A maker of rapid diagnostic tests needs an enclosed automated assembly cell that slits reagent cards into test strips and places each strip in a plastic housing. Handwork is too slow and brings fingers near the reagent. The maker's own automation team will build the cells, one for each new line, and will maintain them.

The cell stands in a clean room where dry cards pick up static charge. Each strip must be judged before it is placed, and the filled housings inspected afterwards. Bad strips are kept apart. Housings come from the line's bowl feeder, a separate machine. Filled ones leave in a tote that can be exchanged with the guards shut. Opening a guard to the working area must stop all motion. Emergency stops are needed at the operator's end and beside the feeder. Electrical equipment follows IEC 60204-1.

| Item | Target or limit |
|---|---|
| Cells built | 12 a year |
| Output | at least 3,000 strips an hour |
| Card | 450 x 60 x 1 mm, shear strength up to 30 MPa |
| Strips | 20 a card, each 22.5 x 60 mm |
| Housing | 72 x 38 mm, 3 mm floor between two end rims 5 mm high |
| Payload of one transfer | 0.5 kg |
| Force that seats a strip | at least 20 N |
| Cards in one loading | at least 40 |
| Bowl feeder | base 500 x 800 mm; hands over 1,033 mm above the floor, adjustable by 5 mm; 38 mm side leads |
| Tote | 300 x 200 x 120 mm |
| Floor space, with handles, tote and feeder | 1.5 x 2.4 m |
| Height | 2.4 m |
| Mass | 550 kg, moved on its own wheels |
| Supply | 220 V, 50 Hz, 2 kW; air at 0.5 to 0.8 MPa |

The designer's answer:

## Twenty strips every 24 seconds

At 3,000 strips an hour, a card of twenty has 24 s, and a housing must arrive every 1.2 s. The 0.5 kg payload over a row of ten pickups is 50 g each.

A card needs 19 slits. The shearing force falls to zero as the blade passes through, so a slit takes about ½ x 30 MPa x (1 mm)² = 15 N along its length. All 19 together take 285 N.

## From 22.5 mm strips to 45 mm pockets

Strips lie 22.5 mm apart, but housings are 38 mm wide. With 0.5 mm of play and a 6.5 mm belt cleat, pockets repeat at 45 mm, exactly two strips.

One row of twenty pickups would have to spread from 428 to 855 mm between its end cups, with a moving joint for each. I use two fixed rows of ten at 45 mm, staggered by half a pitch. Each row takes every second strip and fills its own track of the main lane, lane A.

A short second lane, lane B, brings housings from the feeder. The head lifts one only for each good strip. Feeding lane A directly would need two infeeds and would send on an empty housing for every bad strip. Bad strips are let go over lane B and ride to a bin.

## An L that leaves room for the feeder

A full rectangle with the feeder beside it would be 1,349 + 500 = 1,849 mm wide, over the 1.5 m limit. So lane A runs almost the whole 1,900 mm, the slitter fills a wing beside the near bay, and the feeder docks in the 615 x 1,040 mm corner that remains.

## Slitting the whole card in one pass

A single-blade shear would need 19 strokes a card, and each would drop a loose strip to be gathered again. Two arbors with ten ring knives each deliver all twenty in a row. At one turn a second the 69 mm rings run at 217 mm/s, so 60 mm passes in 0.3 s.

The torque is 285 N x 34.5 mm = 9.8 N·m, against 11 N·m rated and 22 N·m peak from a 400 W servo with a 10:1 reducer. Gears of module 2 and 34 teeth set the arbors 68 mm apart, so the rings overlap by 1 mm. The rims bite at about 12°, so the card pushes each arbor away with 285 / (2 tan 12°) = 670 N. That bends each 40 mm arbor by about 0.1 mm and leaves 0.8 mm of the overlap. The rings are O1 tool steel, hardened and ground, with 0.12 mm of side clearance between neighbours.

A belt running a fifth faster than the knives draws the strips to an end stop, where a camera judges them.

## One card at a time

The magazine holds 48 cards over a 1.5 mm gap, which passes one card but not two. A 0.8 mm ram pushes the lowest into the knives. Its 100 W servo and 10 mm lead screw give 2π x 0.32 N·m x 0.9 / 0.01 m = 180 N; the stack's friction is about 12 N. The servo's 540 N peak would bend the ram in a jam, so I limit the drive to its rated force.

## A bridge on two rails

The moving parts weigh about 10 kg, centred 277 mm from the driven rail. On that rail alone they would hang with 27 N·m, and the pickups' springs would cancel this at each press (106 N x 0.277 m = 29 N·m). A second rail, 587 mm away, turns these moments into small vertical forces. Two blocks on it, 180 mm apart, take the yaw of the one-sided drive. A 0.8 mm steel leaf carries thrust and weight to the bridge but gives sideways, so the rails need not be perfectly parallel.

Less than 8 mm separates the two lanes, so no gantry post can stand between them; the enclosure's posts carry beam and outrigger. The work uses 370 mm of the 600 mm travel. At 5 m/s² it needs 10.5 kg x 5 = 53 N; the 400 W servo and 20 mm lead screw give 350 N.

## Lifting and gripping

A 25 mm cylinder at 0.5 MPa presses with 245 N and lifts with 206 N. Twenty pickup springs at about 5.3 N need 106 N; head and payload weigh about 58 N. A 12 mm cup with 85 mm² inside its lip holds 85 x 0.06 = 5.1 N at 0.6 bar of vacuum, ten times its share.

## Moving and closing the housings

Each lane has the slitter's size of servo and reducer. On a 45-tooth pulley, 11 N·m gives 307 N. Seventy housings of 50 g weigh 3.5 kg and need some 20 N for friction and starting. Ten pockets, 450 mm, take 1.5 s at 300 mm/s.

A sprung roller then presses the strips home. Its 56 mm tyres run between the housings' end rims.

## One deck, many dowels

Modules bolted straight to profiles would need realigning one by one. A single L-shaped 6061 deck, 15 mm thick and 73 kg, holds the dowel holes of the lane drives and slitter. Below and above it stand 60 x 60 mm slotted 6063 profiles. Panes in the upper doors and walls are 5 mm acrylic; closed panels are 5 mm ABS.

## Shapes for twelve a year

This volume pays for no moulds or dies. Profiles are sawn square and screwed through tapped cores. Plates and covers are laser-cut; folded ones have an inside radius of one thickness. Most pieces with bearing, motor or rail seats are milled from blocks, as are a few brackets. Shafts are turned from C45. Servos, screws, rails, valves, feeder, hinges and casters are bought.

## Power, air and moving leads

Four 400 W servos, one of 100 W and a 240 W control supply add up to 1,940 W. Drives and controls sit on one backplate under the deck, with a screwed cover over live parts. Seven upper-door switches take torque off the drives, dump the air and cut the linear feeder's 24 V. A sleeve climbs beside the centre post and hangs from an overhead bar to the head, so its free loop follows the carriage. An ionizing blower hangs over the work, and suction draws dust from the beam.

## Building and servicing

Frame and backplate come first. The deck is fitted out on trestles and lowered on. Beam and head follow, then glazing, roof, cables and doors. For a knife change the slitter's belts, its top and the magazine come off, four screws are undone from above, and its dowels are drawn. It then lifts out whole at about 35 kg. That is too heavy, and its knives too sharp, for bare arms: it needs a lifting bar on its frames and a small crane reaching in by the wing's rear door; their room under the beam and the roof has to be worked out. The outrigger's rail leaves only 212 mm of lift, 18 mm too little to clear the feed table, so the outrigger must come off too, with the bridge propped.

## Check against the brief

- **Output: to be tested.** Moves take about 14 s of the 24 s. The infeed is tighter: housings must slide in at about 90 mm/s.
- **Card, strips, housing:** met by geometry for the card (451 mm of room) and the housing (72.4 x 38.5 mm). The inner strips are 22.5 mm wide, but the magazine's play lets the outer two vary from 22 to 23 mm; the buyer must give a tolerance, or its ends must close in. Slitting torque to be tested on real cards.
- **Payload 0.5 kg:** met; each cup holds 5.1 N against 0.5 N of weight and 0.25 N of sideways thrust.
- **Seating force: to be tested.** About 25 N a track is expected, but cleats stand 0.2 mm above a seated strip and briefly lift the roller.
- **Loading:** met, 48 cards. At 24 s each they last 19 minutes, and each refill opens a door and stops the cell, which the output test must include.
- **Feeder:** met; the infeed floor is at 1,032.3 mm, within 5 mm of 1,033.
- **Tote:** met, on an outside shelf.
- **Floor space and height:** met, 1,349 x 2,157 mm of 1.5 x 2.4 m, and 2,150 mm of 2.4 m.
- **Mass:** met on an estimate of 450 kg, but not for every caster. The one at the inner corner stands some 120 mm from the deck's centre. If the mass is centred there too, and an uneven floor leaves only this caster and the left two bearing, it takes 0.8 x 450 = 360 kg of its 250. A stronger one must go there.
- **Supply:** met; at rated force and working speed the drives give 280 + 69 + 2 x 92 + 18 = 551 W. With 240 W for control, that leaves 1.2 of the 2 kW for losses. Air from 0.5 MPa.
- **Judging and inspection:** a camera for each; to be tested.
- **Static and dust:** to be tested.
- **Stops and guards: to be tested.** Opening any upper door takes torque off the drives, dumps the air and cuts the 24 V of the small linear feeder at the infeed. This supply comes through the safety relay, because a stop through the PLC alone isn't enough. Stops are at the operator's end, beside the feeder and on the wing's side, but none is on the near end or left side. On the hatch, a 500 mm feeder docked within the corner would leave only about 90 mm in front of the stop. So the stop sits in the lower panel of the same wall, 1,780 mm from the near end and 690 mm above the floor. A feeder that stands against the wing ends at 860 + 800 = 1,660 mm, 120 mm short of it. Access to that stop, reach through the exit slot and IEC 60204-1 are to be tested.
- **Twelve a year:** met, without special tooling.

Some weak spots stay open. The wing's rear door swings through the feeder's place, so the feeder must be undocked first; the buyer has yet to say whether that suits the line. A docked feeder also hides the hatch's reset button, which leaves the one on the operator's panel. The slitter's top overhangs the magazine's mouth by 16 mm, so cards go in tilted until the top gets a notch there. The beam's sealing band covers 26 of 48 mm, because the carriage's webs pass on both sides; if dust escapes, brushes must close the rest. Ten-valve banks with a bus node may prove twice as long and heavy as the space and mass I allow; I need their makers' sizes before release, and must fit the lift table to them. The sloping chute and the card guides do no work in the normal cycle. Strip width is tied to rings and pickup pitch, so narrower strips need a new slitter and head.

A safe knife change is still missed: the model that follows has no lifting gear for the slitter. Its caster at the inner corner is also still the 250 kg one. I won't release it until both are put right.

design.py (build123d, millimetres) builds the pieces and their assembly, and ends with product, the parts list, where each made piece names the folder of its shop programs. Its other words: bodies: what moves as one, the first standing still; joins: how the copies of a body hold; joints: a tree, each at 0 in the pose drawn; stops: copies that meet at the end of a range; couples: gears, screws, belts and cables; springs: their two ends; cables: drawn only; order: each copy with the way it comes from, and how far; show: about six seconds of the product at work; yearly: how many are made in a year; spec: the ratings, loads, sizes and flows of such a product; drives: what moves each axis; tools: tool points with their payload. Part 1 of 6:

FILE: design.py
"""Enclosed cell that slits reagent cards into strips and places them on an indexing lane."""

import math
from contextlib import contextmanager

from build123d import *


X, Y, Z = Vector(1, 0, 0), Vector(0, 1, 0), Vector(0, 0, 1)
CUT = Mode.SUBTRACT

# Fasteners: ISO 261 pitches, ISO 273 clearance holes, heads (across, high, socket), DIN 6885 keys (wide, high, sunk)
PITCH = {3: 0.5, 4: 0.7, 5: 0.8, 6: 1, 8: 1.25, 10: 1.5, 12: 1.75}
FINE = 1
CLEARANCE = {3: 3.4, 4: 4.5, 5: 5.5, 6: 6.6, 8: 9}
CAP_HEAD = {3: (5.5, 3, 2.5), 4: (7, 4, 3), 5: (8.5, 5, 4), 6: (10, 6, 5)}
BUTTON_HEAD = {3: (5.7, 1.65, 2), 4: (7.6, 2.2, 2.5), 5: (9.5, 2.75, 3), 6: (10.5, 3.3, 4), 8: (14, 4.4, 5)}
SUNK_HEAD = 2.24
STANDARDS = {"Cap": "ISO4762", "Button": "ISO7380", "Countersunk": "ISO10642", "Set": "ISO4026"}
KEYS = {10: (3, 3, 1.8), 14: (5, 5, 3), 20: (6, 6, 3.5), 25: (8, 7, 4), 40: (12, 8, 5)}
KEY_L, LEAD_IN, SLIP, WASHER_T, NUT_T = 20, 0.5, 0.04, 3, 5.2
DOWEL, SMALL_DOWEL, PULL_DOWEL, DOWEL_FIT = (6, 16), (3, 12), (6, 24), 0.02  # ISO 2338 and ISO 8735; tight in one piece and free in the other
DIAMOND_HEAD = {DOWEL: (9.5, 1), SMALL_DOWEL: (6, 0.5)}  # length and land of the diamond pin beside each dowel
DIAMOND_SHANK, DIAMOND_PLAY, DIAMOND_END_ROOM = (4, 6), 0.01, 0.5
EDGE_BREAK = 0.3

# Slotted profiles, 30 series with slot 8
CELL, POST, CORE, LIP, ACCESS = 30, 60, 6.8, 2.2, 6.5
HALF = CELL / 2
SLOT_W = 8.2
T_SLOT = [(SLOT_W / 2, 1), (SLOT_W / 2, -LIP), (8.25, -LIP), (8.25, -4.5), (3.75, -9)]
VOID_ARM = [(8.8, 0), (8.8, 20.6), (4.75, 24.6), (4.75, 27.8)]
CORE_TAP = 21
CONNECTOR_L, CONNECTOR_SCREW, TIE_H = 25, 16, 10
ROW = [(-HALF, HALF), (HALF, HALF)]
DIAGONAL = [(-HALF, HALF), (HALF, -HALF)]

# Enclosure, L-shaped: the lane runs the whole length, and the slitter stands in a wing beside its near bay.
# The origin is on the floor under the near left corner.
WIDTH, LENGTH = 1290, 1900
BASE_Z, WAIST_Z, DECK_T, ROOF_Z = 110, 800, 15, 1890
DECK_Z = WAIST_Z + DECK_T
NEAR_BAY = 740
FAR_BAY = LENGTH - 3 * POST - NEAR_BAY
END_BAY = (WIDTH - 3 * POST) / 2
MID_X, MID_Y = WIDTH / 2, POST + NEAR_BAY + CELL
CROSS, LONG = WIDTH - 2 * POST, LENGTH - 2 * POST
LEG_H, POST_H = WAIST_Z - BASE_Z, ROOF_Z - DECK_Z
LOWER_H, UPPER_H = LEG_H - 2 * POST, POST_H - POST
BEARER_Y = (520, 950, 1380)
FLOOR_T, FLOOR_LAP = 2, 28
FLOOR_Z = BASE_Z + POST
CAP_T, CAP_ARM = 10, 90
CASTER_PLATE, CASTER_PLATE_T, CASTER_OFFSET, WHEEL_D, WHEEL_W = 80, 15, 36, 56, 24
CASTER_H = BASE_Z - CASTER_PLATE_T
CASTER_SWIVEL = (-62, 22, 180, 180, 180, 20)
PANE_T, PANE_LAP, DOOR_LAP, GASKET_LIP = 5, 8.5, 5.5, 2
PANE_CUSHION = 3  # the gasket's soft lip over a standing pane, which takes up the scatter of the posts' sawn length
SILL, SILL_HOLES = (500, 10, 12), (-200, 0, 200)
UPPER_BAR_Z, REAR_BAR_Z, SIDE_BEARER_Z, OUTRIGGER_Z = 1655, 1607, 1425, 1360
SIDE_BAR_X, MID_BAR_X = CELL + HALF, MID_X + HALF
OUTRIGGER, OUTRIGGER_SEAT, OUTRIGGER_SCREWS = (870, 40, 30), 1, (SIDE_BAR_X, MID_X - HALF, MID_BAR_X)
OUTRIGGER_Y, OUTRIGGER_RAIL_Z = MID_Y - CELL - OUTRIGGER[1] + HALF, OUTRIGGER_Z - HALF + OUTRIGGER_SEAT
CORNERS = [(CELL, CELL, X), (WIDTH - CELL, CELL, Y), (WIDTH - CELL, MID_Y, -X), (MID_X, MID_Y, X), (MID_X, LENGTH - CELL, -X), (CELL, LENGTH - CELL, -Y)]
MIDDLES = [(MID_X, CELL, X), (CELL, MID_Y, Y)]
RIM_SCREWS = [(x, y) for y in (200, 700, 1200, 1650) for x in (SIDE_BAR_X, WIDTH - SIDE_BAR_X if y < MID_Y else MID_X - HALF)]

# Doors
DOOR_GAP, STILE, STILE_T, GROOVE_W, GROOVE_D = 2, 30, 20, 5.4, 6
STILE_VOID = ((-11, 5), (7.5, 15))
UPPER_DOOR_H, LOWER_DOOR_H = UPPER_H - 5, LOWER_H - 5
DOOR_W = {"End": END_BAY - 2 * DOOR_GAP, "Near": (NEAR_BAY - 3 * DOOR_GAP) / 2, "Far": (FAR_BAY - 3 * DOOR_GAP) / 2}
UPPER_HINGES, LOWER_HINGES = 730, 360
HINGE_W, HINGE_H, HINGE_T, HINGE_PITCH, HINGE_PIN, KNUCKLE = 24, 50, 4, 28, 7, 13
CORNER_SWING, MIDDLE_SWING = 192, 176
HINGE_HOLE = HALF + DOOR_GAP / 2
HANDLE_PITCH, HANDLE_H = 90, 40
CATCH_INSET, CATCH_H, CATCH_BACK, STRIKE_T = 40, 24, 12, 3

# Fittings of the chamber
TOWER_Y, TOWER_D, TOWER_TIER, TOWER_BODY = 515, 45, 40, 140
LAMP_X, LAMP_W, LAMP_L, LAMP_HOLES = 280, 22, 600, 620
DISTRIBUTOR, DISTRIBUTOR_PITCH, ROOF_BOX_Y, HEAD_BOX_Y = (28, 60, 22), 76, 560, -125
ION_Y, ION_DEPTH, ION_H, ION_PITCH = 390, 150, 98, 60
ION_SPAN = MID_BAR_X - SIDE_BAR_X
CAMERA_X, CAMERA_Y, CAMERA_DROP = 290, MID_Y + HALF, 92
HOOD_W, HOOD_L, HOOD_H = 100, 225, 68
STRIP_CAMERA_DIP, STRIP_CAMERA_PITCH = 55, 46
PANEL_X, PANEL_W, PANEL_H, PANEL_T, PANEL_REACH, PANEL_PITCH = 350, 290, 116, 3, 36, 240
SCREEN, SCREEN_X, BUTTON_D, BUTTON_X = (120, 84), -65, 22.4, (40, 100)  # IEC 60947 22 mm buttons
SCREEN_DEPTH, BUTTON_DEPTH, SWITCH_DEPTHS = 32, 45, (24, 40)
BUSHING_M, BUSHING_L, GLAND_PITCH, RING_NUT_T, CORD_D, HOSE_D = 22, 15, 1.5, 7, 10, 12
HEAD_SLEEVE, ROOF_SLEEVE, SLEEVE_TIES = 18, 14, (560, 610)

# Lanes
SHEET = 1.5
HOUSING, HOUSING_BED, POCKET_PLAY, TRACK_PLAY = (72, 38, 5), 3, 0.5, (0.6, 0.4)  # a one-piece housing, and its play in lanes A and B
LANE_X, LANE_HALF, LANE_Z, LANE_T = 270, 170, 1032, 10
LANE_LEGS = (102, 452, 802, 1302, 1802)
LEG_T, LEG_W, LEG_FEET, LEG_COLUMN, LEG_ROWS = 12, 60, 15, 20, (35, 110, 185)
LANE_LEG_H = LANE_Z - LANE_T - DECK_Z
LEG_OUT = LANE_HALF - SHEET - LEG_T / 2
LANE_END, SEAM = 34, 8
LANE_Y, LANE_L = (LANE_LEGS[0] + LANE_LEGS[-1]) / 2, LANE_LEGS[-1] - LANE_LEGS[0] + 2 * LANE_END
TRACK, TRACK_SLOT, FENCE_LEG, FENCE_T = 85, 11, 20, 2
FENCE = TRACK + (HOUSING[0] + TRACK_PLAY[0]) / 2
FENCE_HOLES = (-780, -260, 260, 780)
CENTRE_GUIDE_Y, CENTRE_GUIDE_T, CENTRE_GUIDE_HOLES = 215, 2, range(-710, 851, 390)
RAIL_W, RAIL_T, RAIL_SCREW, RAIL_SHORT, RAIL_GROOVE, RAIL_RAMP = 40, 12, 13.5, 80, (12, 2), 30
CLEAT_PITCH, BELT_T, BELT_W = 45, 2, 10
CLEAT, CLEAT_LEAD = (CLEAT_PITCH - HOUSING[1] - POCKET_PLAY, 12), 1.5
IDLE_A, SPAN_A, RAIL_HOLES_A = 150, 1575, (-720, -240, 240, 720)
LANE_B_X, LANE_B_HALF, LANE_B_L, LANE_B_LEGS = 484, (HOUSING[0] + TRACK_PLAY[1]) / 2, 850, 200
IDLE_B, SPAN_B, RAIL_HOLES_B = 267.5, 742.5, (-290, 290)
SIDE_GUIDE_H, SIDE_GUIDE_HOLES = 3, (-390, -130, 130, 390)
LANE_B_Y = IDLE_B + SPAN_B / 2
SHAFT_H, SHAFT_D, SHOULDER_A, SHOULDER_B, SHAFT_NOSE = 172, 25, 110, 22, 40
BEARING_6004, BEARING_6000, BEARING_7001, BEARING_688 = (20, 27, 42, 12), (10, 15, 26, 8), (12, 18, 28, 8), (8, 10.6, 16, 5)  # bore, inner ring, outside, width
JOURNAL, BEARING_W, BEARING_SEAT = BEARING_6004[0], BEARING_6004[3], BEARING_6004[2]  # the seat is H7: the outer ring slides in by hand
CHEEK_W, CHEEK_T, CHEEK_FEET, CHEEK_DOWELS, CHEEK_TOP, MOTOR_CHEEK_T, MOTOR_CHEEK_TOP = 70, 16, 22, 11, 30, 12, 33
COUPLING_GRIP, MOTOR_FACE = 20, 85
JAW_COUPLING, FEED_COUPLING = (40, 50, 5, 14.5), (20, 30, 3, 7)  # diameter, length, clamp screw and its offset
JACK, JACK_GAP, TAKE_UP = (16, 16, 32), 5, 4
SENSOR_DROP, PROXIMITY_L, FLAG_R, FLAG_GAP = 30, 38, 28, 1
JACK_Y, JACK_SCREW_Z = CHEEK_W / 2 + JACK_GAP + JACK[1] / 2, 24
TOOTH_PITCH, PITCH_LINE, TOOTH_H = 5, 0.57, 2.06  # HTD 5M
LANE_TEETH, LANE_PULLEY_W, LANE_HUB = 45, 10, (45, 14)
DRIVE_TEETH, SLITTER_TEETH, DRIVE_PULLEY_W, DRIVE_HUB, DRIVE_BELT_W = 30, 44, 18, (34, 8), 15
PORTAL_Y, PORTAL_HALF, PORTAL_H, PORTAL_W, PORTAL_PITCH = 1740, 152, 130, 50, 30
ROLLER_D, ROLLER_L, ROLLER_GAP, ROLLER_LIFT = 50, 236, HOUSING_BED + 0.5, 5
ROLLER_TUBE, TYRE_W = 40, 56
ROLLER_H = ROLLER_GAP + ROLLER_D / 2
SPINDLE_D, SPINDLE_FLAT, SETTING_X, SETTING_L = 12, 5, 140, 120
ROLLER_SPRING = (1.2, 10, 115)  # wire, outside, free length
ROLLER_SPRING_L = PORTAL_H - ROLLER_H - SPINDLE_FLAT - NUT_T
BIN, BIN_GAP = (78, 96, 178), 51

# Infeed and outfeed
INFEED_Y, INFEED_X, INFEED, INFEED_GROOVE = 948.75, (523, 674), (50, 12), (HOUSING[1] + 0.4, 3.7)  # a pocket of lane B stops there
INFEED_Z = LANE_Z + 4 - INFEED[1]
FEEDER_X, FEEDER, FEEDER_BASE, FEEDER_FEET, FEEDER_TOP = 590, (124, 44, 80), 12, 108, 56
HATCH_AT, HATCH, HATCH_T, HATCH_LAP, HATCH_BUTTONS = (1090, 995), (400, 170), 3, 20, {"Reset button": 155}
HATCH_SCREWS = [(side * (HATCH[0] - HATCH_LAP) / 2, up * (HATCH[1] - HATCH_LAP) / 2) for side in (-1, 1) for up in (-1, 1)]
OUTFEED_Y, OUTFEED_Z, OUTFEED_SLOPE, OUTFEED = LANE_Y + LANE_L / 2 + 2, LANE_Z - 3, 35, (248, 150, 14)
OUTFEED_STAND, OUTFEED_FEET, OUTFEED_SCREWS, EXIT_SLOT, EXIT_Z = 31, (8, 23), (16, 31), (254, 23), 1003.5
TOTE, SHELF_T, SHELF_SCREWS = (300, 200, 120), 2, (-120, 0, 120)

# Servos: flange, pilot, bolt circle, body length, shaft diameter, shaft length, screw
SERVO_400, GEARMOTOR, SERVO_100 = (60, 50, 70, 100, 14, 30, 5), (60, 50, 70, 165, 14, 35, 5), (40, 30, 46, 100, 8, 25, 4)
PLUG_BACK, PLUG_H = (45, 15), 14

# Slitter
WORK_Y, WORK_Z, NIP_X = 465, 1045, 765
SLITTER_W, SLITTER_L, SLITTER_Z, SLITTER_TOP_T, FRAME_T, FRAME_FEET = 110, 660, 1136, 12, 20, 38
SLITTER_FOOT, FOOT_OUT, FOOT_HOLES = (50, 12), 27, 47
SLITTER_SPAN = SLITTER_L - 2 * FRAME_T
ARBOR_D, ARBOR_END, ARBOR_STEP, ARBOR_NOSE = 40, 32, 26, 48
ARBOR_COLLAR, ARBOR_THREAD, ARBOR_RELIEF, ARBOR_NUT = (50, 10), (35, 1.5, 15), 4, (52, 11)
WAVE_WASHER, WAVE_ROOM = (41, 34, 0.5), 2
KNIVES, KNIFE_D, KNIFE_HUB, KNIFE_PLAY = 10, 69, 56, 0.06
STRIP = CLEAT_PITCH / 2
CARD_HALF, CARD_L, CARD_T, CARD_PLAY = KNIVES * STRIP, 60, 1, 0.5
KNIFE_KEY_L, KNIFE_SEAT = 2 * CARD_HALF - 20, CARD_HALF - 5
MODULE, GEAR_TEETH, GEAR_W, GEAR_HUB, BACKLASH = 2, 34, 16, (36, 10), 0.15
ARBOR_GAP = MODULE * GEAR_TEETH
HUB_Y = SLITTER_L / 2 + 2
KEEPERS = [(side * 19, up * (ARBOR_GAP / 2 - side * 19)) for side in (-1, 1) for up in (-1, 1)]  # washers over the far outer rings
COMB_BAR, COMB_HALF, COMB_REACH, COMB_FINGER, COMB_TOOTH = (16, 20), 250, 79, 20, (8, 22)
THROAT, THROAT_T, THROAT_DROP = (-25, 10), 3, 0.2
STRIPPER_X, LOWER_BAR_Z = 45, WORK_Z - THROAT_DROP - THROAT_T - SHEET - COMB_BAR[1] / 2
HOLD_X, HOLD_BAR_Z = -46, 1077
HOLD_LEG, HOLD_HEEL, HOLD_TOE = 15.5, WORK_Z + 1.5, WORK_Z + 4
COMB_SCREWS, BAR_DOWELS = range(-225, 226, 90), [(-4, -6), (4, 6)]
SLITTER_MOTOR = (-90, -120)  # from the lower arbor
SLITTER_MOTOR_H = WORK_Z - ARBOR_GAP / 2 + SLITTER_MOTOR[1] - DECK_Z
GUARD_HALF, GUARD_DEPTH, GUARD_H, GUARD_SCREW, GUARD_SCREW_Z = 39, 32, 148, 49, 56
HOOD_X, HOOD_Y, DRIVE_HOOD, HOOD_BEVEL, HOOD_END_T = 630, 88, (78, 143, 130), 20, 10
HOOD_SCREWS, HOOD_FEET = (25, 80), (20, 60)
CHUTE_AT, CHUTE_SLOPE, CHUTE_L, CHUTE_W, CHUTE_WALL, CHUTE_LIP = (538, 215), 55, 212, 46, 18, 45
STAND_L, STAND_T, STAND_FEET, STAND_SCREWS = 50, 10, (24, 41), (45, 70)
WRIST_EARTH = (587, 154)

# Receiving table and the take-away belt that runs over it
TABLE_X, TABLE_W, TABLE_L, TABLE_Z, TABLE_T, TABLE_POST = 629, 160, 2 * CARD_HALF + 2, 1043, 15, 20
TAKE_D, TAKE_SPAN, TAKE_BELT_T, TAKE_NOSE, PINCH_SPINDLE, PINCH_BITE = 20, 186, 1, 30, 8, 0.3
CROWN, CROWN_L = 0.2, 110
TAKE_Z, TAKE_HALF = TABLE_Z - TAKE_BELT_T - TAKE_D / 2, (TAKE_SPAN + TAKE_D) / 2 + TAKE_BELT_T
PINCH_H = TAKE_D + TAKE_BELT_T - PINCH_BITE
TABLE_CHEEK, TABLE_CHEEK_T, TABLE_SCREWS = (-12, 16), 10, (-55, 55)
END_STOP, END_STOP_SCREW = (2, 11), 12
TABLE_BEARERS, TABLE_POSTS, TABLE_BEARER_T = (-81, 39), (-110, 200), 12
TABLE_BEARER_Z = TAKE_Z + TABLE_CHEEK[0] - TABLE_BEARER_T
FINE_PITCH, FINE_TEETH, FINE_PULLEY_W, FINE_HUBS, FINE_BELT, FINE_Y = 2, (20, 80), 9, ((16, 7), (44, 7)), (6, 0.7), 244  # 2GT
PICK_X = TABLE_X - TAKE_HALF + CARD_L / 2

# Feed box
BOX_X0, BOX_X1, BOX_Y, BOX_HALF, FEED_T = 772, 1224, 438, 358, 10
BOX_H = WORK_Z - FEED_T - DECK_Z
BOX_LEG_X, BOX_LEG_Y = (802, 1140), BOX_HALF - SHEET - LEG_T / 2
BOX_REAR_X = (855, BOX_LEG_X[1])
BOX_SIDE_X, BOX_SIDE_Y, FEED_POST_X, SLITTER_SHIFT = BOX_X1 - SHEET - LEG_T / 2, 200, 850, 4
FEED_X, FEED_RANGE, FEED_STROKE = 930, (-48, 272), (-30, 30)
HORN_Y, HORN_W, YOKE_T, YOKE_BEAM, PUSHER_Z, PUSHER = 275, 20, 12, 45, 1068, (20, 12)
BLADE_REACH, BLADE_T, BLADE_GAP, BLADE_SCREWS = 78, 0.8, 0.1, (-180, 0, 180)
KNOB_Y, KNOB_D, KNOB_ROD = 156, 20, 120
MAGAZINE_X, MAGAZINE_H, MAGAZINE_END_H, MAGAZINE_T, GATE = 834.5, 50, 65, 3, 1.5 * CARD_T
MAGAZINE_ROWS, MAGAZINE_FOOT, MAGAZINE_BORE = (15, 40), 13.5, 33
MAGAZINE_W, MAGAZINE_Y = CARD_L + 2 * CARD_PLAY, CARD_HALF + CARD_PLAY + LEG_T / 2
CARDS, WEIGHT, WEIGHT_EAR = 48, (10, 25), (26, 6)
GUIDE, GUIDE_X, GUIDE_SCREWS = (274, 20, 6), 1008, (-118, -33)
MODULE_W, MODULE_H, MODULE_AXIS, SLIDE_L, SLIDE_H, SLIDE_BACK = 60, 28, 24, 54, 42, 45
MODULE_HALF = (FEED_RANGE[1] - FEED_RANGE[0] + SLIDE_L) / 2
MODULE_X, MODULE_FACE = FEED_X - SLIDE_BACK + sum(FEED_RANGE) / 2, -MODULE_HALF - 70
MODULE_SCREWS = [(x, y) for x in (-165, 165) for y in (-13, 13)]
MODULE_SENSORS = [(end * (MODULE_HALF - 8), -25.5, MODULE_H) for end in (-1, 1)]  # 1.5 mm from the steel slide
SLIDE_SCREWS = [(x, y) for x in (-15, 15) for y in (-12, 12)]
FOOT_W, FOOT_H, FOOT_SCREW = 70, 20, 25
ROCKER_AT, ROCKER, SWITCH_PLATE_AT, SWITCH_PLATE = (977, 929), (22, 28), (1074, 926), (54, 88)

# Transfer axis; the beam's section is measured from the ball screw, as (y, z)
BEAM_X, BEAM_L, SCREW_Y, SCREW_Z, LEAD = 72, 680, 220, 1409, 20
BEAM_FRONT, BEAM_BACK, BEAM_LOW, BEAM_TOP, BEAM_WALL, BEAM_ROOF = -60, 28, -31, 34, 4, 26
BEAM_MOUTH, BEAM_GROOVES, BEAM_GROOVE, PORT_BOSS = (-40, 8), (11, -15), (1, 3), 9.5
RAIL_SEAT, BEAM_DOWELS = (17, 1), [(-34, 29.5), (10, 29.5)]
BEAM_PORTS = [(y, z) for y in (-55, 23) for z in (-26, 29)]
GUIDE_Y, GUIDE_L, GUIDE_RAIL, GUIDE_BLOCK, GUIDE_PITCH = -32, 670, (15, 10), (59, 32, 16), 25  # MGN15H
GUIDE_HOLES = range(-300, 301, 120)  # every third hole of the rail
FAR_GUIDE_L, FAR_GUIDE_HOLES, FAR_BLOCKS = 840, range(-400, 401, 80), (-90, 90)
CARRIAGE_L, CARRIAGE_Y, CARRIAGE_Z, WEB_Z, WEB_W, NECK_W = 60, (-49, 17.5), (-25, 24), -34, 9, 46
NECK_Y = sum(BEAM_MOUTH) / 2
NECK_SCREWS = [(x, y) for x in (-22, 22) for y in (-(NECK_W - WEB_W) / 2, (NECK_W - WEB_W) / 2)]
SCREW_D, NUT_D, NUT_L, NUT_FLANGE, NUT_PCD = 16, 28, 45, 10, 38  # DIN 69051
IDLE_T, DRIVE_T, MOTOR_SEAT, MOTOR_Y, IDLE_EAR = 12, 20, 10, -100, 10
RETAINER, RETAINER_T, RETAINER_PITCH, RETAINER_NIP, LOCK_NUT_T = 42, 3, 30, 0.3, 8
MOTOR_TAKE_UP, SCREW_KEY = 2, 22
BUMPER_AT, BUMPER_H, BAND, BAND_T = (-19, 0), 5, 26, 0.5
BRACKET_T, BRACKET_L, BRACKET_PITCH = 15, 162, 28
COVER_DEPTH, COVER_FRONT, COVER_SCREW_Y, SUCTION_AT = 39, -136, -42, (665, -10)
SENSOR_Y, SENSOR_RAIL, SENSOR_RAIL_X, SENSOR_RAIL_SCREWS, HOME_X, LIMITS_X = -47, (120, 8, 6), 275, (-50, 20), 52, (30, 640)
SENSOR, JUNCTION_X, JUNCTION_L = (14, 8, 12), 384, 24
SENSOR_RAIL_BORE = 2
FLAG, FLAG_SCREWS = (30, 3, 12), (-8, 8)
HEAD_X, TRANSFER_RANGE, CARRIAGE_OFFSET = LANE_X, (-95, 505), -68
FAR_GUIDE_X = HEAD_X + sum(TRANSFER_RANGE) / 2

# Lift and head, measured from the cylinder's axis
BRIDGE_Z, BRIDGE_T, BRIDGE_W, HEAD_HALF = 1330, 15, 100, 305
HANGER_H, HANGER_T, HANGER_WEB, HANGER_Y = 24, 10, 16, SCREW_Y + NECK_Y - WORK_Y
LEAF_T, LEAF_BAR, LEAF_SCREWS, LEAF_DOWELS = 0.8, (6, 13), (-10, 10), (-23, 23)
LEAF_ROWS = (BRIDGE_Z - LEAF_BAR[1] / 2, SCREW_Z + WEB_Z - HANGER_H + LEAF_BAR[1] / 2)
RODS = [(x, y) for x in (-32, 32) for y in (-198, 198)]
ROD_D, ROD_L, ROD_TAP, ROD_CAP = 12, 262, 13, (26, 14, 4)
BUSH_D, BUSH_L, BUSH_FLANGE, BUSH_PILOT, BUSH_PITCH = 21, 30, 6, 6, 32  # LMHP12UU
STROKE, CYLINDER, CYLINDER_BORE, CYLINDER_PITCH, PISTON_ROD, PISTON = 105, 40, 25, 26, 10, 12  # ISO 21287
CYLINDER_END, FLOW_CONTROL = 14, 18
LIFT_Z, LIFT_T, LIFT_W, NEAR_EAR, FAR_EAR, EAR_L = 1178, 10, 90, (-52, 108), (-110, 0), 45
ABSORBER_AT, EJECTORS, EJECTOR, EJECTOR_PITCH = (0, 45), [(32, -125), (-28, 251)], (24, 60, 30), 50
TIPS, ROW_X, TIP_Z, COMPLIANCE = 10, 60, 1034, 12
TIP_Y = [(k - (TIPS - 1) / 2) * CLEAT_PITCH - STRIP / 2 for k in range(TIPS)]
PICK_BAR, PICK_BAR_Z, PICK_SCREWS, HEAD_YOKE_T, HEAD_YOKE_PITCH = (16, 460, 30), 1098, (7, 23), 10, 56
STEM_D, STEM_L, STEM_COLLAR, STEM_STOP, STEM_SEAT, NIPPLE, CUP = 8, 89, 12, 10, 34, (6, 5), (12, 10)
STEM_BORE, PORT_DEPTH = (3.5, 49), 7
SPRING_WIRE, SPRING_D, SPRING_FREE = 0.75, 12, 35
STEM_Z = TIP_Z + CUP[1] - NIPPLE[1]
SPRING_L = PICK_BAR_Z - STEM_Z - STEM_SEAT
MANIFOLD, MANIFOLDS, MANIFOLD_SCREWS, GALLERY_Y = (72, 28, 30), [(70, -276, 1), (-72, 276, -1)], [(-24, -9), (18, -9)], 1
GALLERIES_Z, MANIFOLD_BORE = (-7.5, 7.5), 8
MANIFOLD_PORTS = [(x, z) for z in GALLERIES_Z for x in range(-26, 23, 12)]
FITTING_H = 14
HEAD_GUARD, HEAD_GUARD_X, HEAD_GUARD_PITCH = (140, 8, 55), 23, 110

# Cabinet: positions on the backplate are (y, z)
PLATE_X, PLATE_L, PLATE_T, PLATE_FLANGE = 500, 1160, 2, 36
PLATE_Z, PLATE_H, PLATE_SCREW = FLOOR_Z + FLOOR_T, LOWER_H - FLOOR_T, 22
PLATE_HANGERS, PLATE_FEET = (BEARER_Y[0] + HALF, BEARER_Y[2] - HALF), (BEARER_Y[1] - HALF, BEARER_Y[1] + HALF)
DRIVES_Y, DRIVE_Z, DRIVE, DRIVE_PITCH = {"transfer": 600, "slitter": 700, "feed": 800, "lane B": 1100, "lane A": 1200}, 570, (50, 150, 130), 166
DIN_Y, DIN_Z, DIN_L, DIN_PITCH, DIN_H = 850, 300, 800, 760, 7.5  # EN 60715 35 mm rail
DUCT_Y, DUCTS_Z, DUCT, DUCT_L, DUCT_SLOT, DUCT_PITCH = 850, (440, 205), (44, 60), 860, 50, 750
DEVICES = {"Mains terminals": (500, 30), "Breaker": (550, 36), "Mains filter": (600, 46), "Contactor": (650, 45), "Branch fuses": (764, 72), "Power supply": (840, 60),
           "Safety relay": (900, 45), "PLC": (1050, 170), "Signal terminals": (1175, 70)}  # y and width
DEVICE_H, DEVICE_DEPTH, DRIVE_PLUGS = 90, 80, (-30, 0, 30, -60)  # the plugs of bus, motor, encoder and safe torque off
SHROUD, SHROUD_Z, SHROUD_T, SHROUD_FLANGE, SHROUD_SLOT = (200, 876), (176, 666), 1, 22, 10
SHROUD_ROWS, SHROUD_ROOF_HOLES, SHROUD_VENT, SHROUD_VENT_ROWS = (260, 620), (-400, 0, 400), (5, 60), (225, 620)
CABLE_SLOT = SHROUD[0] - SHROUD_SLOT / 2
UNDER_BEARERS, OVER_PLATE, CLINCH_HOLE = 695, 765, 5.4
EARTH_AT, DECK_EARTH, FRAME_EARTH = (440, 380), (PLATE_X - CABLE_SLOT, 440), (PLATE_X - CABLE_SLOT, BEARER_Y[0] - HALF)
VALVES_AT, VALVES, AIR_UNIT_AT, AIR_UNIT = (1430, 560), (100, 70, 60), (1430, 330), (130, 50, 60)
REAR_FITTINGS = {"Isolator": (100, 180), "Stop button": (-100, 180), "Mains gland": (100, -180), "Air inlet": (-100, -180)}
ISOLATOR_PLATE, ISOLATOR_PITCH, SIDE_STOP, FAR_STOP = (64, 6), 48, (-300, 235), (430, 235)  # the far one lies past the end of the bowl feeder's base
GROMMET_D, GROMMET_BORE = 30, 24
GROMMETS = {"left": (80, 748), "head": (690, 780), "transfer": (730, 80), "slitter": (585, 282), "feed": (670, 580), "lane A": (595, 1725), "lane B": (595, 1110),
            "sensor A": (420, 1725), "sensor B": (552, 1010), "panel": (595, 1815), "box": (1020, 150)}


# ---------------------------------------------------------------- Features

threads = []


def span(size):
    """A size is centred; a pair runs from its first value to its second."""
    return sorted(size) if isinstance(size, tuple) else (-size / 2, size / 2)


def block(x, y, z, mode=Mode.ADD):
    (x0, x1), (y0, y1), (z0, z1) = span(x), span(y), span(z)
    with Locations((x0, y0, z0)):
        Box(x1 - x0, y1 - y0, z1 - z0, align=Align.MIN, mode=mode)


def field(x, y, mode=Mode.ADD, radius=0):
    (x0, x1), (y0, y1) = span(x), span(y)
    with Locations(((x0 + x1) / 2, (y0 + y1) / 2)):
        if radius:
            RectangleRounded(x1 - x0, y1 - y0, radius, mode=mode)
        else:
            Rectangle(x1 - x0, y1 - y0, mode=mode)


def level(points, z):
    return [(x, y, z) for x, y in points]


def square(pitch, x=0, y=0):
    return [(x + i * pitch / 2, y + j * pitch / 2) for i in (-1, 1) for j in (-1, 1)]


def mirrored(half):
    return [*half, *[(-x, y) for x, y in reversed(half)]]


def boss(d, spots, way, length, mode=Mode.ADD):
    with Locations(*[Plane(spot, z_dir=way) for spot in spots]):
        Cylinder(d / 2, length, align=(Align.CENTER, Align.CENTER, Align.MIN), mode=mode)


def drill(d, spots, way, depth):
    boss(d, spots, way, depth, CUT)


def countersink(mouth, d, spots, way):
    with Locations(*[Plane(spot, z_dir=way) for spot in spots]):
        Cone(mouth / 2, d / 2, (mouth - d) / 2, align=(Align.CENTER, Align.CENTER, Align.MIN), mode=CUT)


def thread(male, m, spots, way, length, pitch=None):
    threads.extend({"male": male, "d": m, "pitch": pitch or PITCH[m], "from": Vector(spot), "to": Vector(spot) + way * length} for spot in spots)


def tap(m, spots, way, depth, blind=True, pitch=None):
    """A tapped hole; a blind one is drilled three pitches deeper."""
    drill(m, spots, way, depth)
    if blind:
        drill(round(m - PITCH[m] + 0.01, 1), spots, way, depth + 3 * PITCH[m])
    thread(False, m, spots, way, depth, pitch)


def stud(m, spot, way, length, pitch=None):
    boss(m, [spot], way, length)
    thread(True, m, [spot], way, length, pitch)


def clear(m, spots, way, depth, sunk=False, bored=0):
    """A clearance hole, countersunk for ISO 10642 or counterbored for ISO 4762."""
    drill(CLEARANCE[m], spots, way, depth)
    if sunk:
        countersink(SUNK_HEAD * m, CLEARANCE[m], spots, way)
    if bored:
        drill(CAP_HEAD[m][0] + 0.5, spots, way, bored)


def seat(d, spots, way, depth):
    """A reamed or bored seat with its lead-in."""
    drill(d, spots, way, depth)
    countersink(d + 2 * LEAD_IN, d, spots, way)


def dowel_holes(dowel, spots, way, depth, tight=False):
    drill(dowel[0] + (-DOWEL_FIT if tight else DOWEL_FIT), spots, way, depth)


def small_pin_seats(pair, way):
    """Blind and tight, for a small dowel and its diamond pin."""
    dowel_holes(SMALL_DOWEL, pair[:1], way, SMALL_DOWEL[1] / 2 + 2, tight=True)
    dowel_holes(DIAMOND_SHANK, pair[1:], way, DIAMOND_SHANK[1] + DIAMOND_END_ROOM, tight=True)


def keyseat(d, places, length=KEY_L):
    wide, _, sunk = KEYS[d]
    with BuildSketch(Plane.YZ.offset(d / 2 - sunk)) as slots:
        with Locations(*[(0, z) for z in places]):
            SlotOverall(length, wide, rotation=90)
    extrude(slots.sketch, sunk, mode=CUT)


def keyway_top(d):
    _, high, sunk = KEYS[d]
    return d / 2 - sunk + high + 0.3


def keyway(d):
    """For a hub that is hardened: its corners are rounded."""
    with BuildSketch() as section:
        field((0, keyway_top(d)), KEYS[d][0], radius=0.5)
    return section.sketch


def half_section(points):
    """The outline (radius, z) of a turned piece."""
    with BuildSketch(Plane.XZ) as section:
        Polygon(*points, align=None)
    return section.sketch


def folded(plane, line, t=SHEET):
    """The section of a sheet folded along its middle line, with an inside radius of one thickness."""
    with BuildSketch(plane) as section:
        with BuildLine():
            FilletPolyline(*line, radius=1.5 * t)
        trace(line_width=t)
    return section.sketch


def cut_edges(sheet, t):
    """The edges where the rim of a flat or folded sheet meets its two sides."""
    across = lambda edge: abs(edge.length - t) < 0.001
    return [edge for face in sheet.faces() if any(map(across, face.edges())) for edge in face.edges() if not across(edge)]


def slotted(across, high):
    """The section of a profile of so many 30 mm cells."""
    with BuildSketch() as section:
        RectangleRounded(across * CELL, high * CELL, 2)
        with GridLocations(CELL, CELL, across, high):
            Circle(CORE / 2, mode=CUT)
        for turn, (slots, deep) in zip((0, 90, 180, 270), ((across, high), (high, across)) * 2):
            with Locations(Rot(0, 0, turn)):
                with Locations(*[((k - (slots - 1) / 2) * CELL, deep * HALF) for k in range(slots)]):
                    Polygon(*mirrored(T_SLOT), align=None, mode=CUT)
                if slots == 2:
                    Polygon(*mirrored([(x, max(y - (2 - deep) * HALF, 0)) for x, y in VOID_ARM]), align=None, mode=CUT)
    return section.sketch


def motor_holes(motor, x=0, y=0):
    return square(motor[2] / math.sqrt(2), x, y)


def pulley_radius(teeth, pitch=TOOTH_PITCH):
    return pitch * (teeth / math.tau - PITCH_LINE / TOOTH_PITCH)


def coil(wire, outside, length):
    with BuildPart() as part:
        boss(outside, [(0, 0, 0)], Z, length)
        drill(outside - 2 * wire, [(0, 0, 0)], Z, length)
    return part.part


# ---------------------------------------------------------------- Frame

def profile(length, cores=ROW, cells=(2, 2), across=(), through=(), ends=2):
    """A sawn profile with tapped cores, and key holes along x at (y, z) and along y at (x, z) for its neighbours' screws."""
    with BuildPart() as part:
        extrude(slotted(*cells), length)
        for z, way in [(0, Z), (length, -Z)][:ends]:
            tap(8, level(cores, z), way, CORE_TAP, blind=False)
        if across:
            drill(ACCESS, [(-CELL, y, z) for y, z in across], X, POST)
        if through:
            drill(ACCESS, [(x, -CELL, z) for x, z in through], Y, POST)
    return part.part


def both_slots(*heights):
    return [(side, z) for z in heights for side in (-HALF, HALF)]


ROOF_HOLES = both_slots(POST_H - CELL - HALF)
BAR_HOLE = (HALF, UPPER_BAR_Z - DECK_Z)
SIDE_HOLES = [BAR_HOLE, *[(HALF, SIDE_BEARER_Z + side - DECK_Z) for side in (-HALF, HALF)]]


def make_corner_leg():
    holes = both_slots(CELL + HALF, LEG_H - HALF)
    return profile(LEG_H, DIAGONAL, across=holes, through=holes, ends=1)


def bearer_holes(bearers, start=POST):
    return [(HALF, y + side - start) for side, y in both_slots(*bearers)]


def long_rail(bearers):
    return profile(LONG, across=bearer_holes(bearers), through=bearer_holes([MID_Y]))


def make_base_side_rail():
    return long_rail(BEARER_Y[1:2])


def make_waist_side_rail():
    return long_rail(BEARER_Y)


def make_near_waist_rail():
    return profile(NEAR_BAY, across=bearer_holes(BEARER_Y[:1]))


def make_far_base_rail():
    return profile(FAR_BAY, across=bearer_holes(BEARER_Y[1:2], MID_Y + CELL))


def make_far_waist_rail():
    return profile(FAR_BAY, across=bearer_holes(BEARER_Y[1:], MID_Y + CELL))


def make_base_end_rail():
    return profile(CROSS, through=both_slots(CROSS / 2 + HALF))


def make_bearer():
    return profile(CROSS)


def make_side_upright():
    with BuildPart() as part:
        add(profile(LOWER_H))
        chamfer([edge for end in part.faces().filter_by(Plane.XY).sort_by(SortBy.AREA)[-2:] for edge in end.outer_wire().edges()], EDGE_BREAK)
    return part.part


def make_end_upright():
    return profile(LEG_H - POST, ends=1)


def make_end_rail():
    return profile(END_BAY)


def make_near_rail():
    return profile(NEAR_BAY)


def make_far_roof_rail():
    return profile(FAR_BAY)


def make_right_corner_post():
    return profile(POST_H, DIAGONAL, across=ROOF_HOLES, through=ROOF_HOLES)


def make_left_corner_post():
    return profile(POST_H, DIAGONAL, across=ROOF_HOLES, through=[*ROOF_HOLES, *SIDE_HOLES, (HALF, REAR_BAR_Z - DECK_Z)])


def make_side_post():
    return profile(POST_H, DIAGONAL, across=[(-x, z) for x, z in SIDE_HOLES], through=[*ROOF_HOLES, BAR_HOLE])


def make_end_post():
    return profile(POST_H, DIAGONAL, across=[*ROOF_HOLES, (HALF, REAR_BAR_Z - DECK_Z)], through=[*ROOF_HOLES, BAR_HOLE])


def make_centre_post():
    return profile(POST_H, DIAGONAL, across=[BAR_HOLE], through=[BAR_HOLE])


def make_side_bearer():
    return profile(NEAR_BAY, [(0, -HALF), (0, HALF)], (1, 2))


STRIP_CAMERA_SCREWS = [(PICK_X + side * STRIP_CAMERA_PITCH / 2, 0, HALF) for side in (-1, 1)]


def make_outrigger():
    """The gantry's master rail lies on its milled seat, against the shoulder."""
    long, wide, high = OUTRIGGER
    with BuildPart() as part:
        block((CELL, CELL + long), (-HALF, wide - HALF), high)
        block((CELL, CELL + long), (-HALF, GUIDE_RAIL[0] / 2), (-HALF, OUTRIGGER_SEAT - HALF), CUT)
        clear(6, [(x, -HALF, 0) for x in OUTRIGGER_SCREWS], Y, wide)
        tap(3, [(FAR_GUIDE_X + x, 0, OUTRIGGER_SEAT - HALF) for x in FAR_GUIDE_HOLES], Z, 7.5)
        tap(4, STRIP_CAMERA_SCREWS, -Z, 9)
    return part.part


def make_side_bar():
    return profile(NEAR_BAY, [(0, 0)], (1, 1))


def make_rear_bar():
    return profile(END_BAY, [(0, 0)], (1, 1))


def make_camera_bar():
    return profile(END_BAY, [(0, 0)], (1, 1), through=[(0, CAMERA_X - POST)])


def make_camera_drop():
    return profile(CAMERA_DROP, [(0, 0)], (1, 1))


CORNER_CAP_NUTS = [(CAP_ARM - 20, HALF), (HALF, CAP_ARM - 20)]
MIDDLE_CAP_NUTS = [(-CELL - HALF, HALF), (CELL + HALF, HALF)]


def make_corner_cap():
    with BuildPart() as part:
        with BuildSketch():
            field((-CELL, CAP_ARM), POST, radius=2)
            field(POST, (-CELL, CAP_ARM), radius=2)
        extrude(amount=CAP_T)
        clear(8, level(DIAGONAL, CAP_T), -Z, CAP_T, sunk=True)
        clear(6, level(CORNER_CAP_NUTS, CAP_T), -Z, CAP_T, sunk=True)
    return part.part


def make_middle_cap():
    with BuildPart() as part:
        with BuildSketch():
            RectangleRounded(2 * POST, POST, 2)
        extrude(amount=CAP_T)
        clear(8, level(DIAGONAL, CAP_T), -Z, CAP_T, sunk=True)
        clear(6, level(MIDDLE_CAP_NUTS, CAP_T), -Z, CAP_T, sunk=True)
    return part.part


CASTER_STUD = CASTER_PLATE / 2 - CELL


def make_caster_plate():
    with BuildPart() as part:
        with BuildSketch():
            with Locations((CASTER_STUD, CASTER_STUD)):
                RectangleRounded(CASTER_PLATE, CASTER_PLATE, 2)
        extrude(amount=CASTER_PLATE_T)
        clear(8, level(DIAGONAL, 0), Z, CASTER_PLATE_T, sunk=True)
        tap(12, [(CASTER_STUD, CASTER_STUD, 0)], Z, CASTER_PLATE_T, blind=False)
    return part.part


def turned_by(x, y, heading, points):
    """Points of a piece that stands at x, y with its own x axis along heading."""
    return [(x + a * heading.X - b * heading.Y, y + a * heading.Y + b * heading.X) for a, b in points]


# What stands on the deck: x, y and heading
LANES = {"lane A": (LANE_X, SHOULDER_A, IDLE_A, SPAN_A), "lane B": (LANE_B_X, SHOULDER_B, IDLE_B, SPAN_B)}
POSTS = CORNERS + MIDDLES
LANE_A_FEET = [(LANE_X + side * LEG_OUT, y, X) for side in (-1, 1) for y in LANE_LEGS]
LANE_B_FEET = [(LANE_B_X + side * (LANE_B_HALF - LEG_T / 2), LANE_B_Y + end * LANE_B_LEGS, X) for side in (-1, 1) for end in (-1, 1)]
BOX_FEET = [(x, BOX_Y + end * BOX_LEG_Y, Y) for end, row in ((-1, BOX_LEG_X), (1, BOX_REAR_X)) for x in row] + [(BOX_SIDE_X, BOX_Y + end * BOX_SIDE_Y, X) for end in (-1, 1)]
TABLE_FEET = [(TABLE_X + x, WORK_Y + y) for x in TABLE_BEARERS for y in TABLE_POSTS]
FEEDER_POSTS = [(FEEDER_X + side * FEEDER_FEET / 2, INFEED_Y) for side in (-1, 1)]
OUTFEED_HOLES = [(LANE_X, OUTFEED_Y + y) for y in OUTFEED_FEET]
FEED_FEET = [(FEED_POST_X, WORK_Y + end * BOX_SIDE_Y) for end in (-1, 1)]
FRAME_Y = (SLITTER_L - FRAME_T) / 2
FRAME_SCREWS = [(NIP_X + side * FRAME_FEET, WORK_Y + end * FRAME_Y) for side in (-1, 1) for end in (-1, 1)]
SLITTER_DOWELS = [(NIP_X, WORK_Y + end * (FRAME_Y + FOOT_OUT)) for end in (-1, 1)]
SLITTER_FEET = [(x + side * FOOT_HOLES, y) for x, y in SLITTER_DOWELS for side in (-1, 1)]
SLITTER_MOTOR_FEET = [(NIP_X + SLITTER_MOTOR[0] + side * CHEEK_FEET, WORK_Y - (SLITTER_L - MOTOR_CHEEK_T) / 2) for side in (-1, 1)]
SMALL_FEET = [*[(HOOD_X + x, HOOD_Y + HOOD_END_T / 2) for x in HOOD_FEET], *[(CHUTE_AT[0] + x, CHUTE_AT[1]) for x in STAND_FEET]]
STANDING_PANES = [(WIDTH - HALF, POST + NEAR_BAY / 2, Y), (MID_X + HALF, MID_Y + CELL + FAR_BAY / 2, Y), (POST + END_BAY / 2, LENGTH - HALF, X)]
SILLS = [(*spot, heading) for x, y, heading in STANDING_PANES for spot in turned_by(x, y, heading, [(0, side * (SLOT_W + SILL[1]) / 2) for side in (-1, 1)])]
SILL_SCREWS = [spot for sill in SILLS for spot in turned_by(*sill, [(x, 0) for x in SILL_HOLES])]


def leg_feet(legs):
    return [spot for leg in legs for spot in turned_by(*leg, [(0, -LEG_FEET), (0, LEG_FEET)])]


def lane_feet(x, shoulder, idle, length):
    """The screws and the dowels under a lane's drive end, and the screws of its sliding idle cheeks and their jack blocks."""
    cheeks = [x + side * (shoulder + CHEEK_T / 2) for side in (-1, 1)]
    motor = x + shoulder + MOTOR_FACE - MOTOR_CHEEK_T / 2
    return (*[[(c, idle + length + end * off) for c in (*cheeks, motor) for end in (-1, 1)] for off in (CHEEK_FEET, CHEEK_DOWELS)],
            [(c, idle + end * CHEEK_FEET) for c in cheeks for end in (-1, 1)],
            [(c, idle + JACK_Y) for c in cheeks])


def make_deck():
    fixed = leg_feet(LANE_A_FEET + LANE_B_FEET + BOX_FEET) + TABLE_FEET + FEED_FEET
    adjustable, pinned = SLITTER_MOTOR_FEET, []
    for lane in LANES.values():
        driven, pins, sliding, jacks = lane_feet(*lane)
        fixed, adjustable, pinned = fixed + driven + jacks, adjustable + sliding, pinned + pins
    with BuildPart() as part:
        with BuildSketch():
            field((0, WIDTH), (0, MID_Y + CELL), radius=2)
            field((0, MID_X + CELL), (0, LENGTH), radius=2)
        extrude(amount=DECK_T)
        chamfer(cut_edges(part, DECK_T), EDGE_BREAK)
        drill(GROMMET_D, level(GROMMETS.values(), 0), Z, DECK_T)
        drill(CLEARANCE[6] + TAKE_UP, level(adjustable, 0), Z, DECK_T)  # oversize, for the belts' take-up
        clear(6, level(fixed, 0), Z, DECK_T)
        clear(5, level(SMALL_FEET, 0), Z, DECK_T)
        clear(6, level(FEEDER_POSTS, 0), Z, DECK_T, sunk=True)
        clear(5, level(OUTFEED_HOLES, 0), Z, DECK_T, sunk=True)
        dowel_holes(DOWEL, level(SLITTER_DOWELS + pinned[::2], 0), Z, DECK_T, tight=True)
        dowel_holes(DIAMOND_SHANK, level(pinned[1::2], 0), Z, DECK_T, tight=True)
        tap(6, level([*SLITTER_FEET, WRIST_EARTH], DECK_T), -Z, DECK_T, blind=False)
        clear(8, level([spot for post in POSTS for spot in turned_by(*post, DIAGONAL)], 0), Z, DECK_T, sunk=True)
        clear(6, level(RIM_SCREWS, DECK_T), -Z, DECK_T, sunk=True)
        tap(5, level([*turned_by(MODULE_X, WORK_Y, X, MODULE_SCREWS), DECK_EARTH], DECK_T), -Z, DECK_T, blind=False)
        tap(4, level(SILL_SCREWS, DECK_T), -Z, DECK_T, blind=False)
    return part.part


def make_sill_bar():
    """A pair holds the foot of each standing pane."""
    with BuildPart() as part:
        block(*SILL[:2], (0, SILL[2]))
        clear(4, [(x, 0, SILL[2]) for x in SILL_HOLES], -Z, SILL[2], sunk=True)
    return part.part


def make_cabinet_floor():
    with BuildPart() as part:
        with BuildSketch():
            field((POST - FLOOR_LAP, WIDTH - POST + FLOOR_LAP), (POST + 1, MID_Y - CELL - 1))
            field((POST - FLOOR_LAP, MID_X - CELL + FLOOR_LAP), (POST + 1, LENGTH - POST - 1))
            with Locations((CELL, MID_Y), (MID_X, MID_Y)):
                Rectangle(POST + 6, POST + 6, mode=CUT)
            with Locations(*RIM_SCREWS, *[(PLATE_X + PLATE_SCREW, y) for y in PLATE_FEET]):
                Circle(CLEARANCE[6] / 2, mode=CUT)
        extrude(amount=FLOOR_T)
    return part.part

# ---------------------------------------------------------------- Panels and doors

def lapped(width, height, kind="framed"):
    """An opening with its laps into the slots round it; a standing pane rests on the deck."""
    lap = DOOR_LAP if kind == "door" else PANE_LAP
    with BuildSketch() as outline:
        Rectangle(width + 2 * lap, height - 1)
        field(width - 1, (-height / 2 - (0 if kind == "standing" else lap), height / 2 + lap))
    return outline.sketch


def pane(width, height, kind="framed", windows=(), holes=()):
    with BuildPart() as part:
        with BuildSketch():
            add(lapped(width, height, kind))
            if kind == "standing":
                with Locations((0, height / 2 + PANE_LAP)):
                    Rectangle(width, 2 * PANE_CUSHION, mode=CUT)
            for x, y, size in windows:
                with Locations((x, y)):
                    RectangleRounded(*size, 2, mode=CUT)
            for spot in holes:
                with Locations(spot):
                    Circle(BUTTON_D / 2, mode=CUT)
        extrude(amount=PANE_T)
    return part.part


def make_end_panel():
    return pane(END_BAY, LOWER_H)


def make_service_panel():
    with BuildPart() as part:
        add(pane(END_BAY, LOWER_H, holes=REAR_FITTINGS.values()))
        clear(5, level(square(ISOLATOR_PITCH, *REAR_FITTINGS["Isolator"]), 0), Z, PANE_T)
    return part.part


def make_near_side_panel():
    return pane(NEAR_BAY, LOWER_H, holes=[SIDE_STOP])


def make_far_side_panel():
    return pane(FAR_BAY, LOWER_H, holes=[FAR_STOP])


def make_near_side_pane():
    return pane(NEAR_BAY, UPPER_H, "standing")


def make_far_side_pane():
    x, y = HATCH_AT[0] - MID_Y - CELL - FAR_BAY / 2, HATCH_AT[1] - DECK_Z - UPPER_H / 2
    with BuildPart() as part:
        add(pane(FAR_BAY, UPPER_H, "standing", windows=[(x, y, [size - 2 * HATCH_LAP for size in HATCH])]))
        clear(5, [(x + a, y + b, 0) for a, b in HATCH_SCREWS], Z, PANE_T)
    return part.part


def make_infeed_hatch():
    """Housings come in through it while the doors stay shut; with it off, lane B's gearmotor comes out."""
    with BuildPart() as part:
        with BuildSketch():
            RectangleRounded(*HATCH, 4)
        extrude(amount=HATCH_T)
        chamfer(cut_edges(part, HATCH_T), EDGE_BREAK)
        with BuildSketch():
            with Locations((INFEED_Y - HATCH_AT[0], INFEED_Z - HATCH_AT[1])):
                field(INFEED[0] + 4, (-2, INFEED[1] + 3), radius=1)
            with Locations(*[(x, 0) for x in HATCH_BUTTONS.values()]):
                Circle(BUTTON_D / 2)
        extrude(amount=HATCH_T, mode=CUT)
        clear(5, level(HATCH_SCREWS, 0), Z, HATCH_T)
    return part.part


def make_operator_pane():
    middle_x, middle_z = POST + END_BAY / 2, DECK_Z + UPPER_H / 2
    return pane(END_BAY, UPPER_H, "standing", windows=[
        (middle_x - PANEL_X, REAR_BAR_Z - HALF - PANEL_H / 2 - middle_z, (PANEL_W + 4, PANEL_H + 4)),
        (middle_x - LANE_X, EXIT_Z - middle_z, EXIT_SLOT)])


def roof_panel(bay, leads=()):
    with BuildPart() as part:
        add(pane(END_BAY, bay))
        clear(5, [(CELL + END_BAY / 2 - LAMP_X, end * LAMP_HOLES / 2, 0) for end in (-1, 1)], Z, PANE_T)
        for y in leads:
            drill(10, [(CELL - END_BAY / 2, y - POST - bay / 2, 0)], Z, PANE_T)  # for the tower's lead
    return part.part


def make_near_roof_panel():
    return roof_panel(NEAR_BAY, [TOWER_Y])


def make_far_roof_panel():
    return roof_panel(FAR_BAY)


def door_pane(bay, height):
    return pane(DOOR_W[bay] - 2 * STILE, height - 2 * STILE, "door")


def make_end_door_pane():
    return door_pane("End", UPPER_DOOR_H)


def make_near_door_pane():
    return door_pane("Near", UPPER_DOOR_H)


def make_far_door_pane():
    return door_pane("Far", UPPER_DOOR_H)


def make_near_door_panel():
    return door_pane("Near", LOWER_DOOR_H)


def make_far_door_panel():
    return door_pane("Far", LOWER_DOOR_H)


def door_section():
    """The outer face lies at y = 0, the glazing groove toward +x."""
    with BuildSketch() as section:
        field(STILE, (0, STILE_T), radius=1)
        field(*STILE_VOID, mode=CUT)
        field((STILE / 2 - GROOVE_D, STILE / 2), ((STILE_T - GROOVE_W) / 2, (STILE_T + GROOVE_W) / 2), mode=CUT)
    return section.sketch


def hinge_stile(height, hinges):
    with BuildPart() as part:
        extrude(door_section(), height / 2 - STILE, both=True)
        tap(5, [(0, 0, (i * hinges + j * HINGE_PITCH) / 2) for i in (-1, 1) for j in (-1, 1)], Y, STILE_VOID[1][0], blind=False)
    return part.part


def handle_stile(height):
    with BuildPart() as part:
        extrude(door_section(), height / 2 - STILE, both=True)
        clear(6, [(0, 0, end * HANDLE_PITCH / 2) for end in (-1, 1)], Y, STILE_T)
    return part.part


def door_rail(bay):
    half = DOOR_W[bay] / 2 - STILE
    with BuildPart() as part:
        extrude(door_section(), half, both=True)
        tap(3, [(0, STILE_T, end * (half - CATCH_INSET)) for end in (-1, 1)], -Y, STILE_T - STILE_VOID[1][1], blind=False)
    return part.part


def make_upper_hinge_stile():
    return hinge_stile(UPPER_DOOR_H, UPPER_HINGES)


def make_lower_hinge_stile():
    return hinge_stile(LOWER_DOOR_H, LOWER_HINGES)


def make_upper_handle_stile():
    return handle_stile(UPPER_DOOR_H)


def make_lower_handle_stile():
    return handle_stile(LOWER_DOOR_H)


def make_end_door_rail():
    return door_rail("End")


def make_near_door_rail():
    return door_rail("Near")


def make_far_door_rail():
    return door_rail("Far")


def make_camera_hood():
    with BuildPart() as part:
        extrude(folded(Plane.YZ, mirrored([((HOOD_W + 30) / 2, -HOOD_H), (HOOD_W / 2, -SHEET / 2)])), HOOD_L / 2, both=True)
        clear(8, [(0, 0, 0)], -Z, SHEET)
        clear(5, [(side * CELL, 0, 0) for side in (-1, 1)], -Z, SHEET)
    return part.part


def make_operator_panel():
    face = PANEL_REACH - PANEL_T / 2
    with BuildPart() as part:
        extrude(folded(Plane.YZ, [(-HALF, -PANEL_T / 2), (face, -PANEL_T / 2), (face, -PANEL_H)], PANEL_T), PANEL_W / 2, both=True)
        clear(6, [(side * PANEL_PITCH / 2, 0, 0) for side in (-1, 1)], -Z, PANEL_T)
        drill(BUTTON_D, [(x, PANEL_REACH, -PANEL_H / 2) for x in BUTTON_X], -Y, PANEL_T)
        with Locations((SCREEN_X, face, -PANEL_H / 2)):
            Box(SCREEN[0], PANEL_T, SCREEN[1], mode=CUT)
    return part.part


# ---------------------------------------------------------------- Lanes

def leg(height):
    with BuildPart() as part:
        block(LEG_T, LEG_W, (0, height))
        tap(6, [(0, end * LEG_FEET, 0) for end in (-1, 1)], Z, 13)
        tap(4, [(0, 0, height)], -Z, 12)
        tap(4, [(-LEG_T / 2, end * LEG_COLUMN, z) for end in (-1, 1) for z in LEG_ROWS], X, LEG_T, blind=False)
    return part.part


def make_lane_leg():
    return leg(LANE_LEG_H)


RAIL_A_Y = [IDLE_A + SPAN_A / 2 + y - LANE_Y for y in RAIL_HOLES_A]
FENCE_SCREW = FENCE + 12
PORTAL_SCREWS = [(PORTAL_HALF + LEG_T / 2, end * PORTAL_PITCH / 2) for end in (-1, 1)]
EDGE_SCREWS = [*[(LEG_OUT, y - LANE_Y) for y in LANE_LEGS], *[(TRACK + RAIL_SCREW, y) for y in RAIL_A_Y]]
MIDDLE_SCREWS = [(side * (TRACK - RAIL_SCREW), y) for side in (-1, 1) for y in RAIL_A_Y]
STRIP_SCREWS = [*[(LANE_B_HALF - LEG_T / 2, end * LANE_B_LEGS) for end in (-1, 1)], *[(RAIL_SCREW, y) for y in RAIL_HOLES_B]]


def edge_plate():
    block((TRACK + TRACK_SLOT / 2, LANE_HALF), LANE_L, (0, LANE_T))
    clear(4, level(EDGE_SCREWS, LANE_T), -Z, LANE_T, sunk=True)
    tap(4, [(FENCE_SCREW, y, LANE_T) for y in FENCE_HOLES], -Z, LANE_T, blind=False)
    clear(5, [(x, PORTAL_Y - LANE_Y + y, 0) for x, y in PORTAL_SCREWS], Z, LANE_T)


def make_right_lane_plate():
    with BuildPart() as part:
        edge_plate()
        tap(3, [(LEG_OUT, INFEED_Y - LANE_Y, LANE_T)], -Z, LANE_T, blind=False)  # for the housing sensor
    return part.part


def make_left_lane_plate():
    with BuildPart() as part:
        edge_plate()
        mirror(about=Plane.YZ, mode=Mode.REPLACE)
    return part.part


def make_middle_lane_plate():
    with BuildPart() as part:
        block(2 * TRACK - TRACK_SLOT, LANE_L, (0, LANE_T))
        clear(4, level(MIDDLE_SCREWS, LANE_T), -Z, LANE_T, sunk=True)
        tap(3, [(0, y, LANE_T) for y in CENTRE_GUIDE_HOLES], -Z, LANE_T, blind=False)
    return part.part
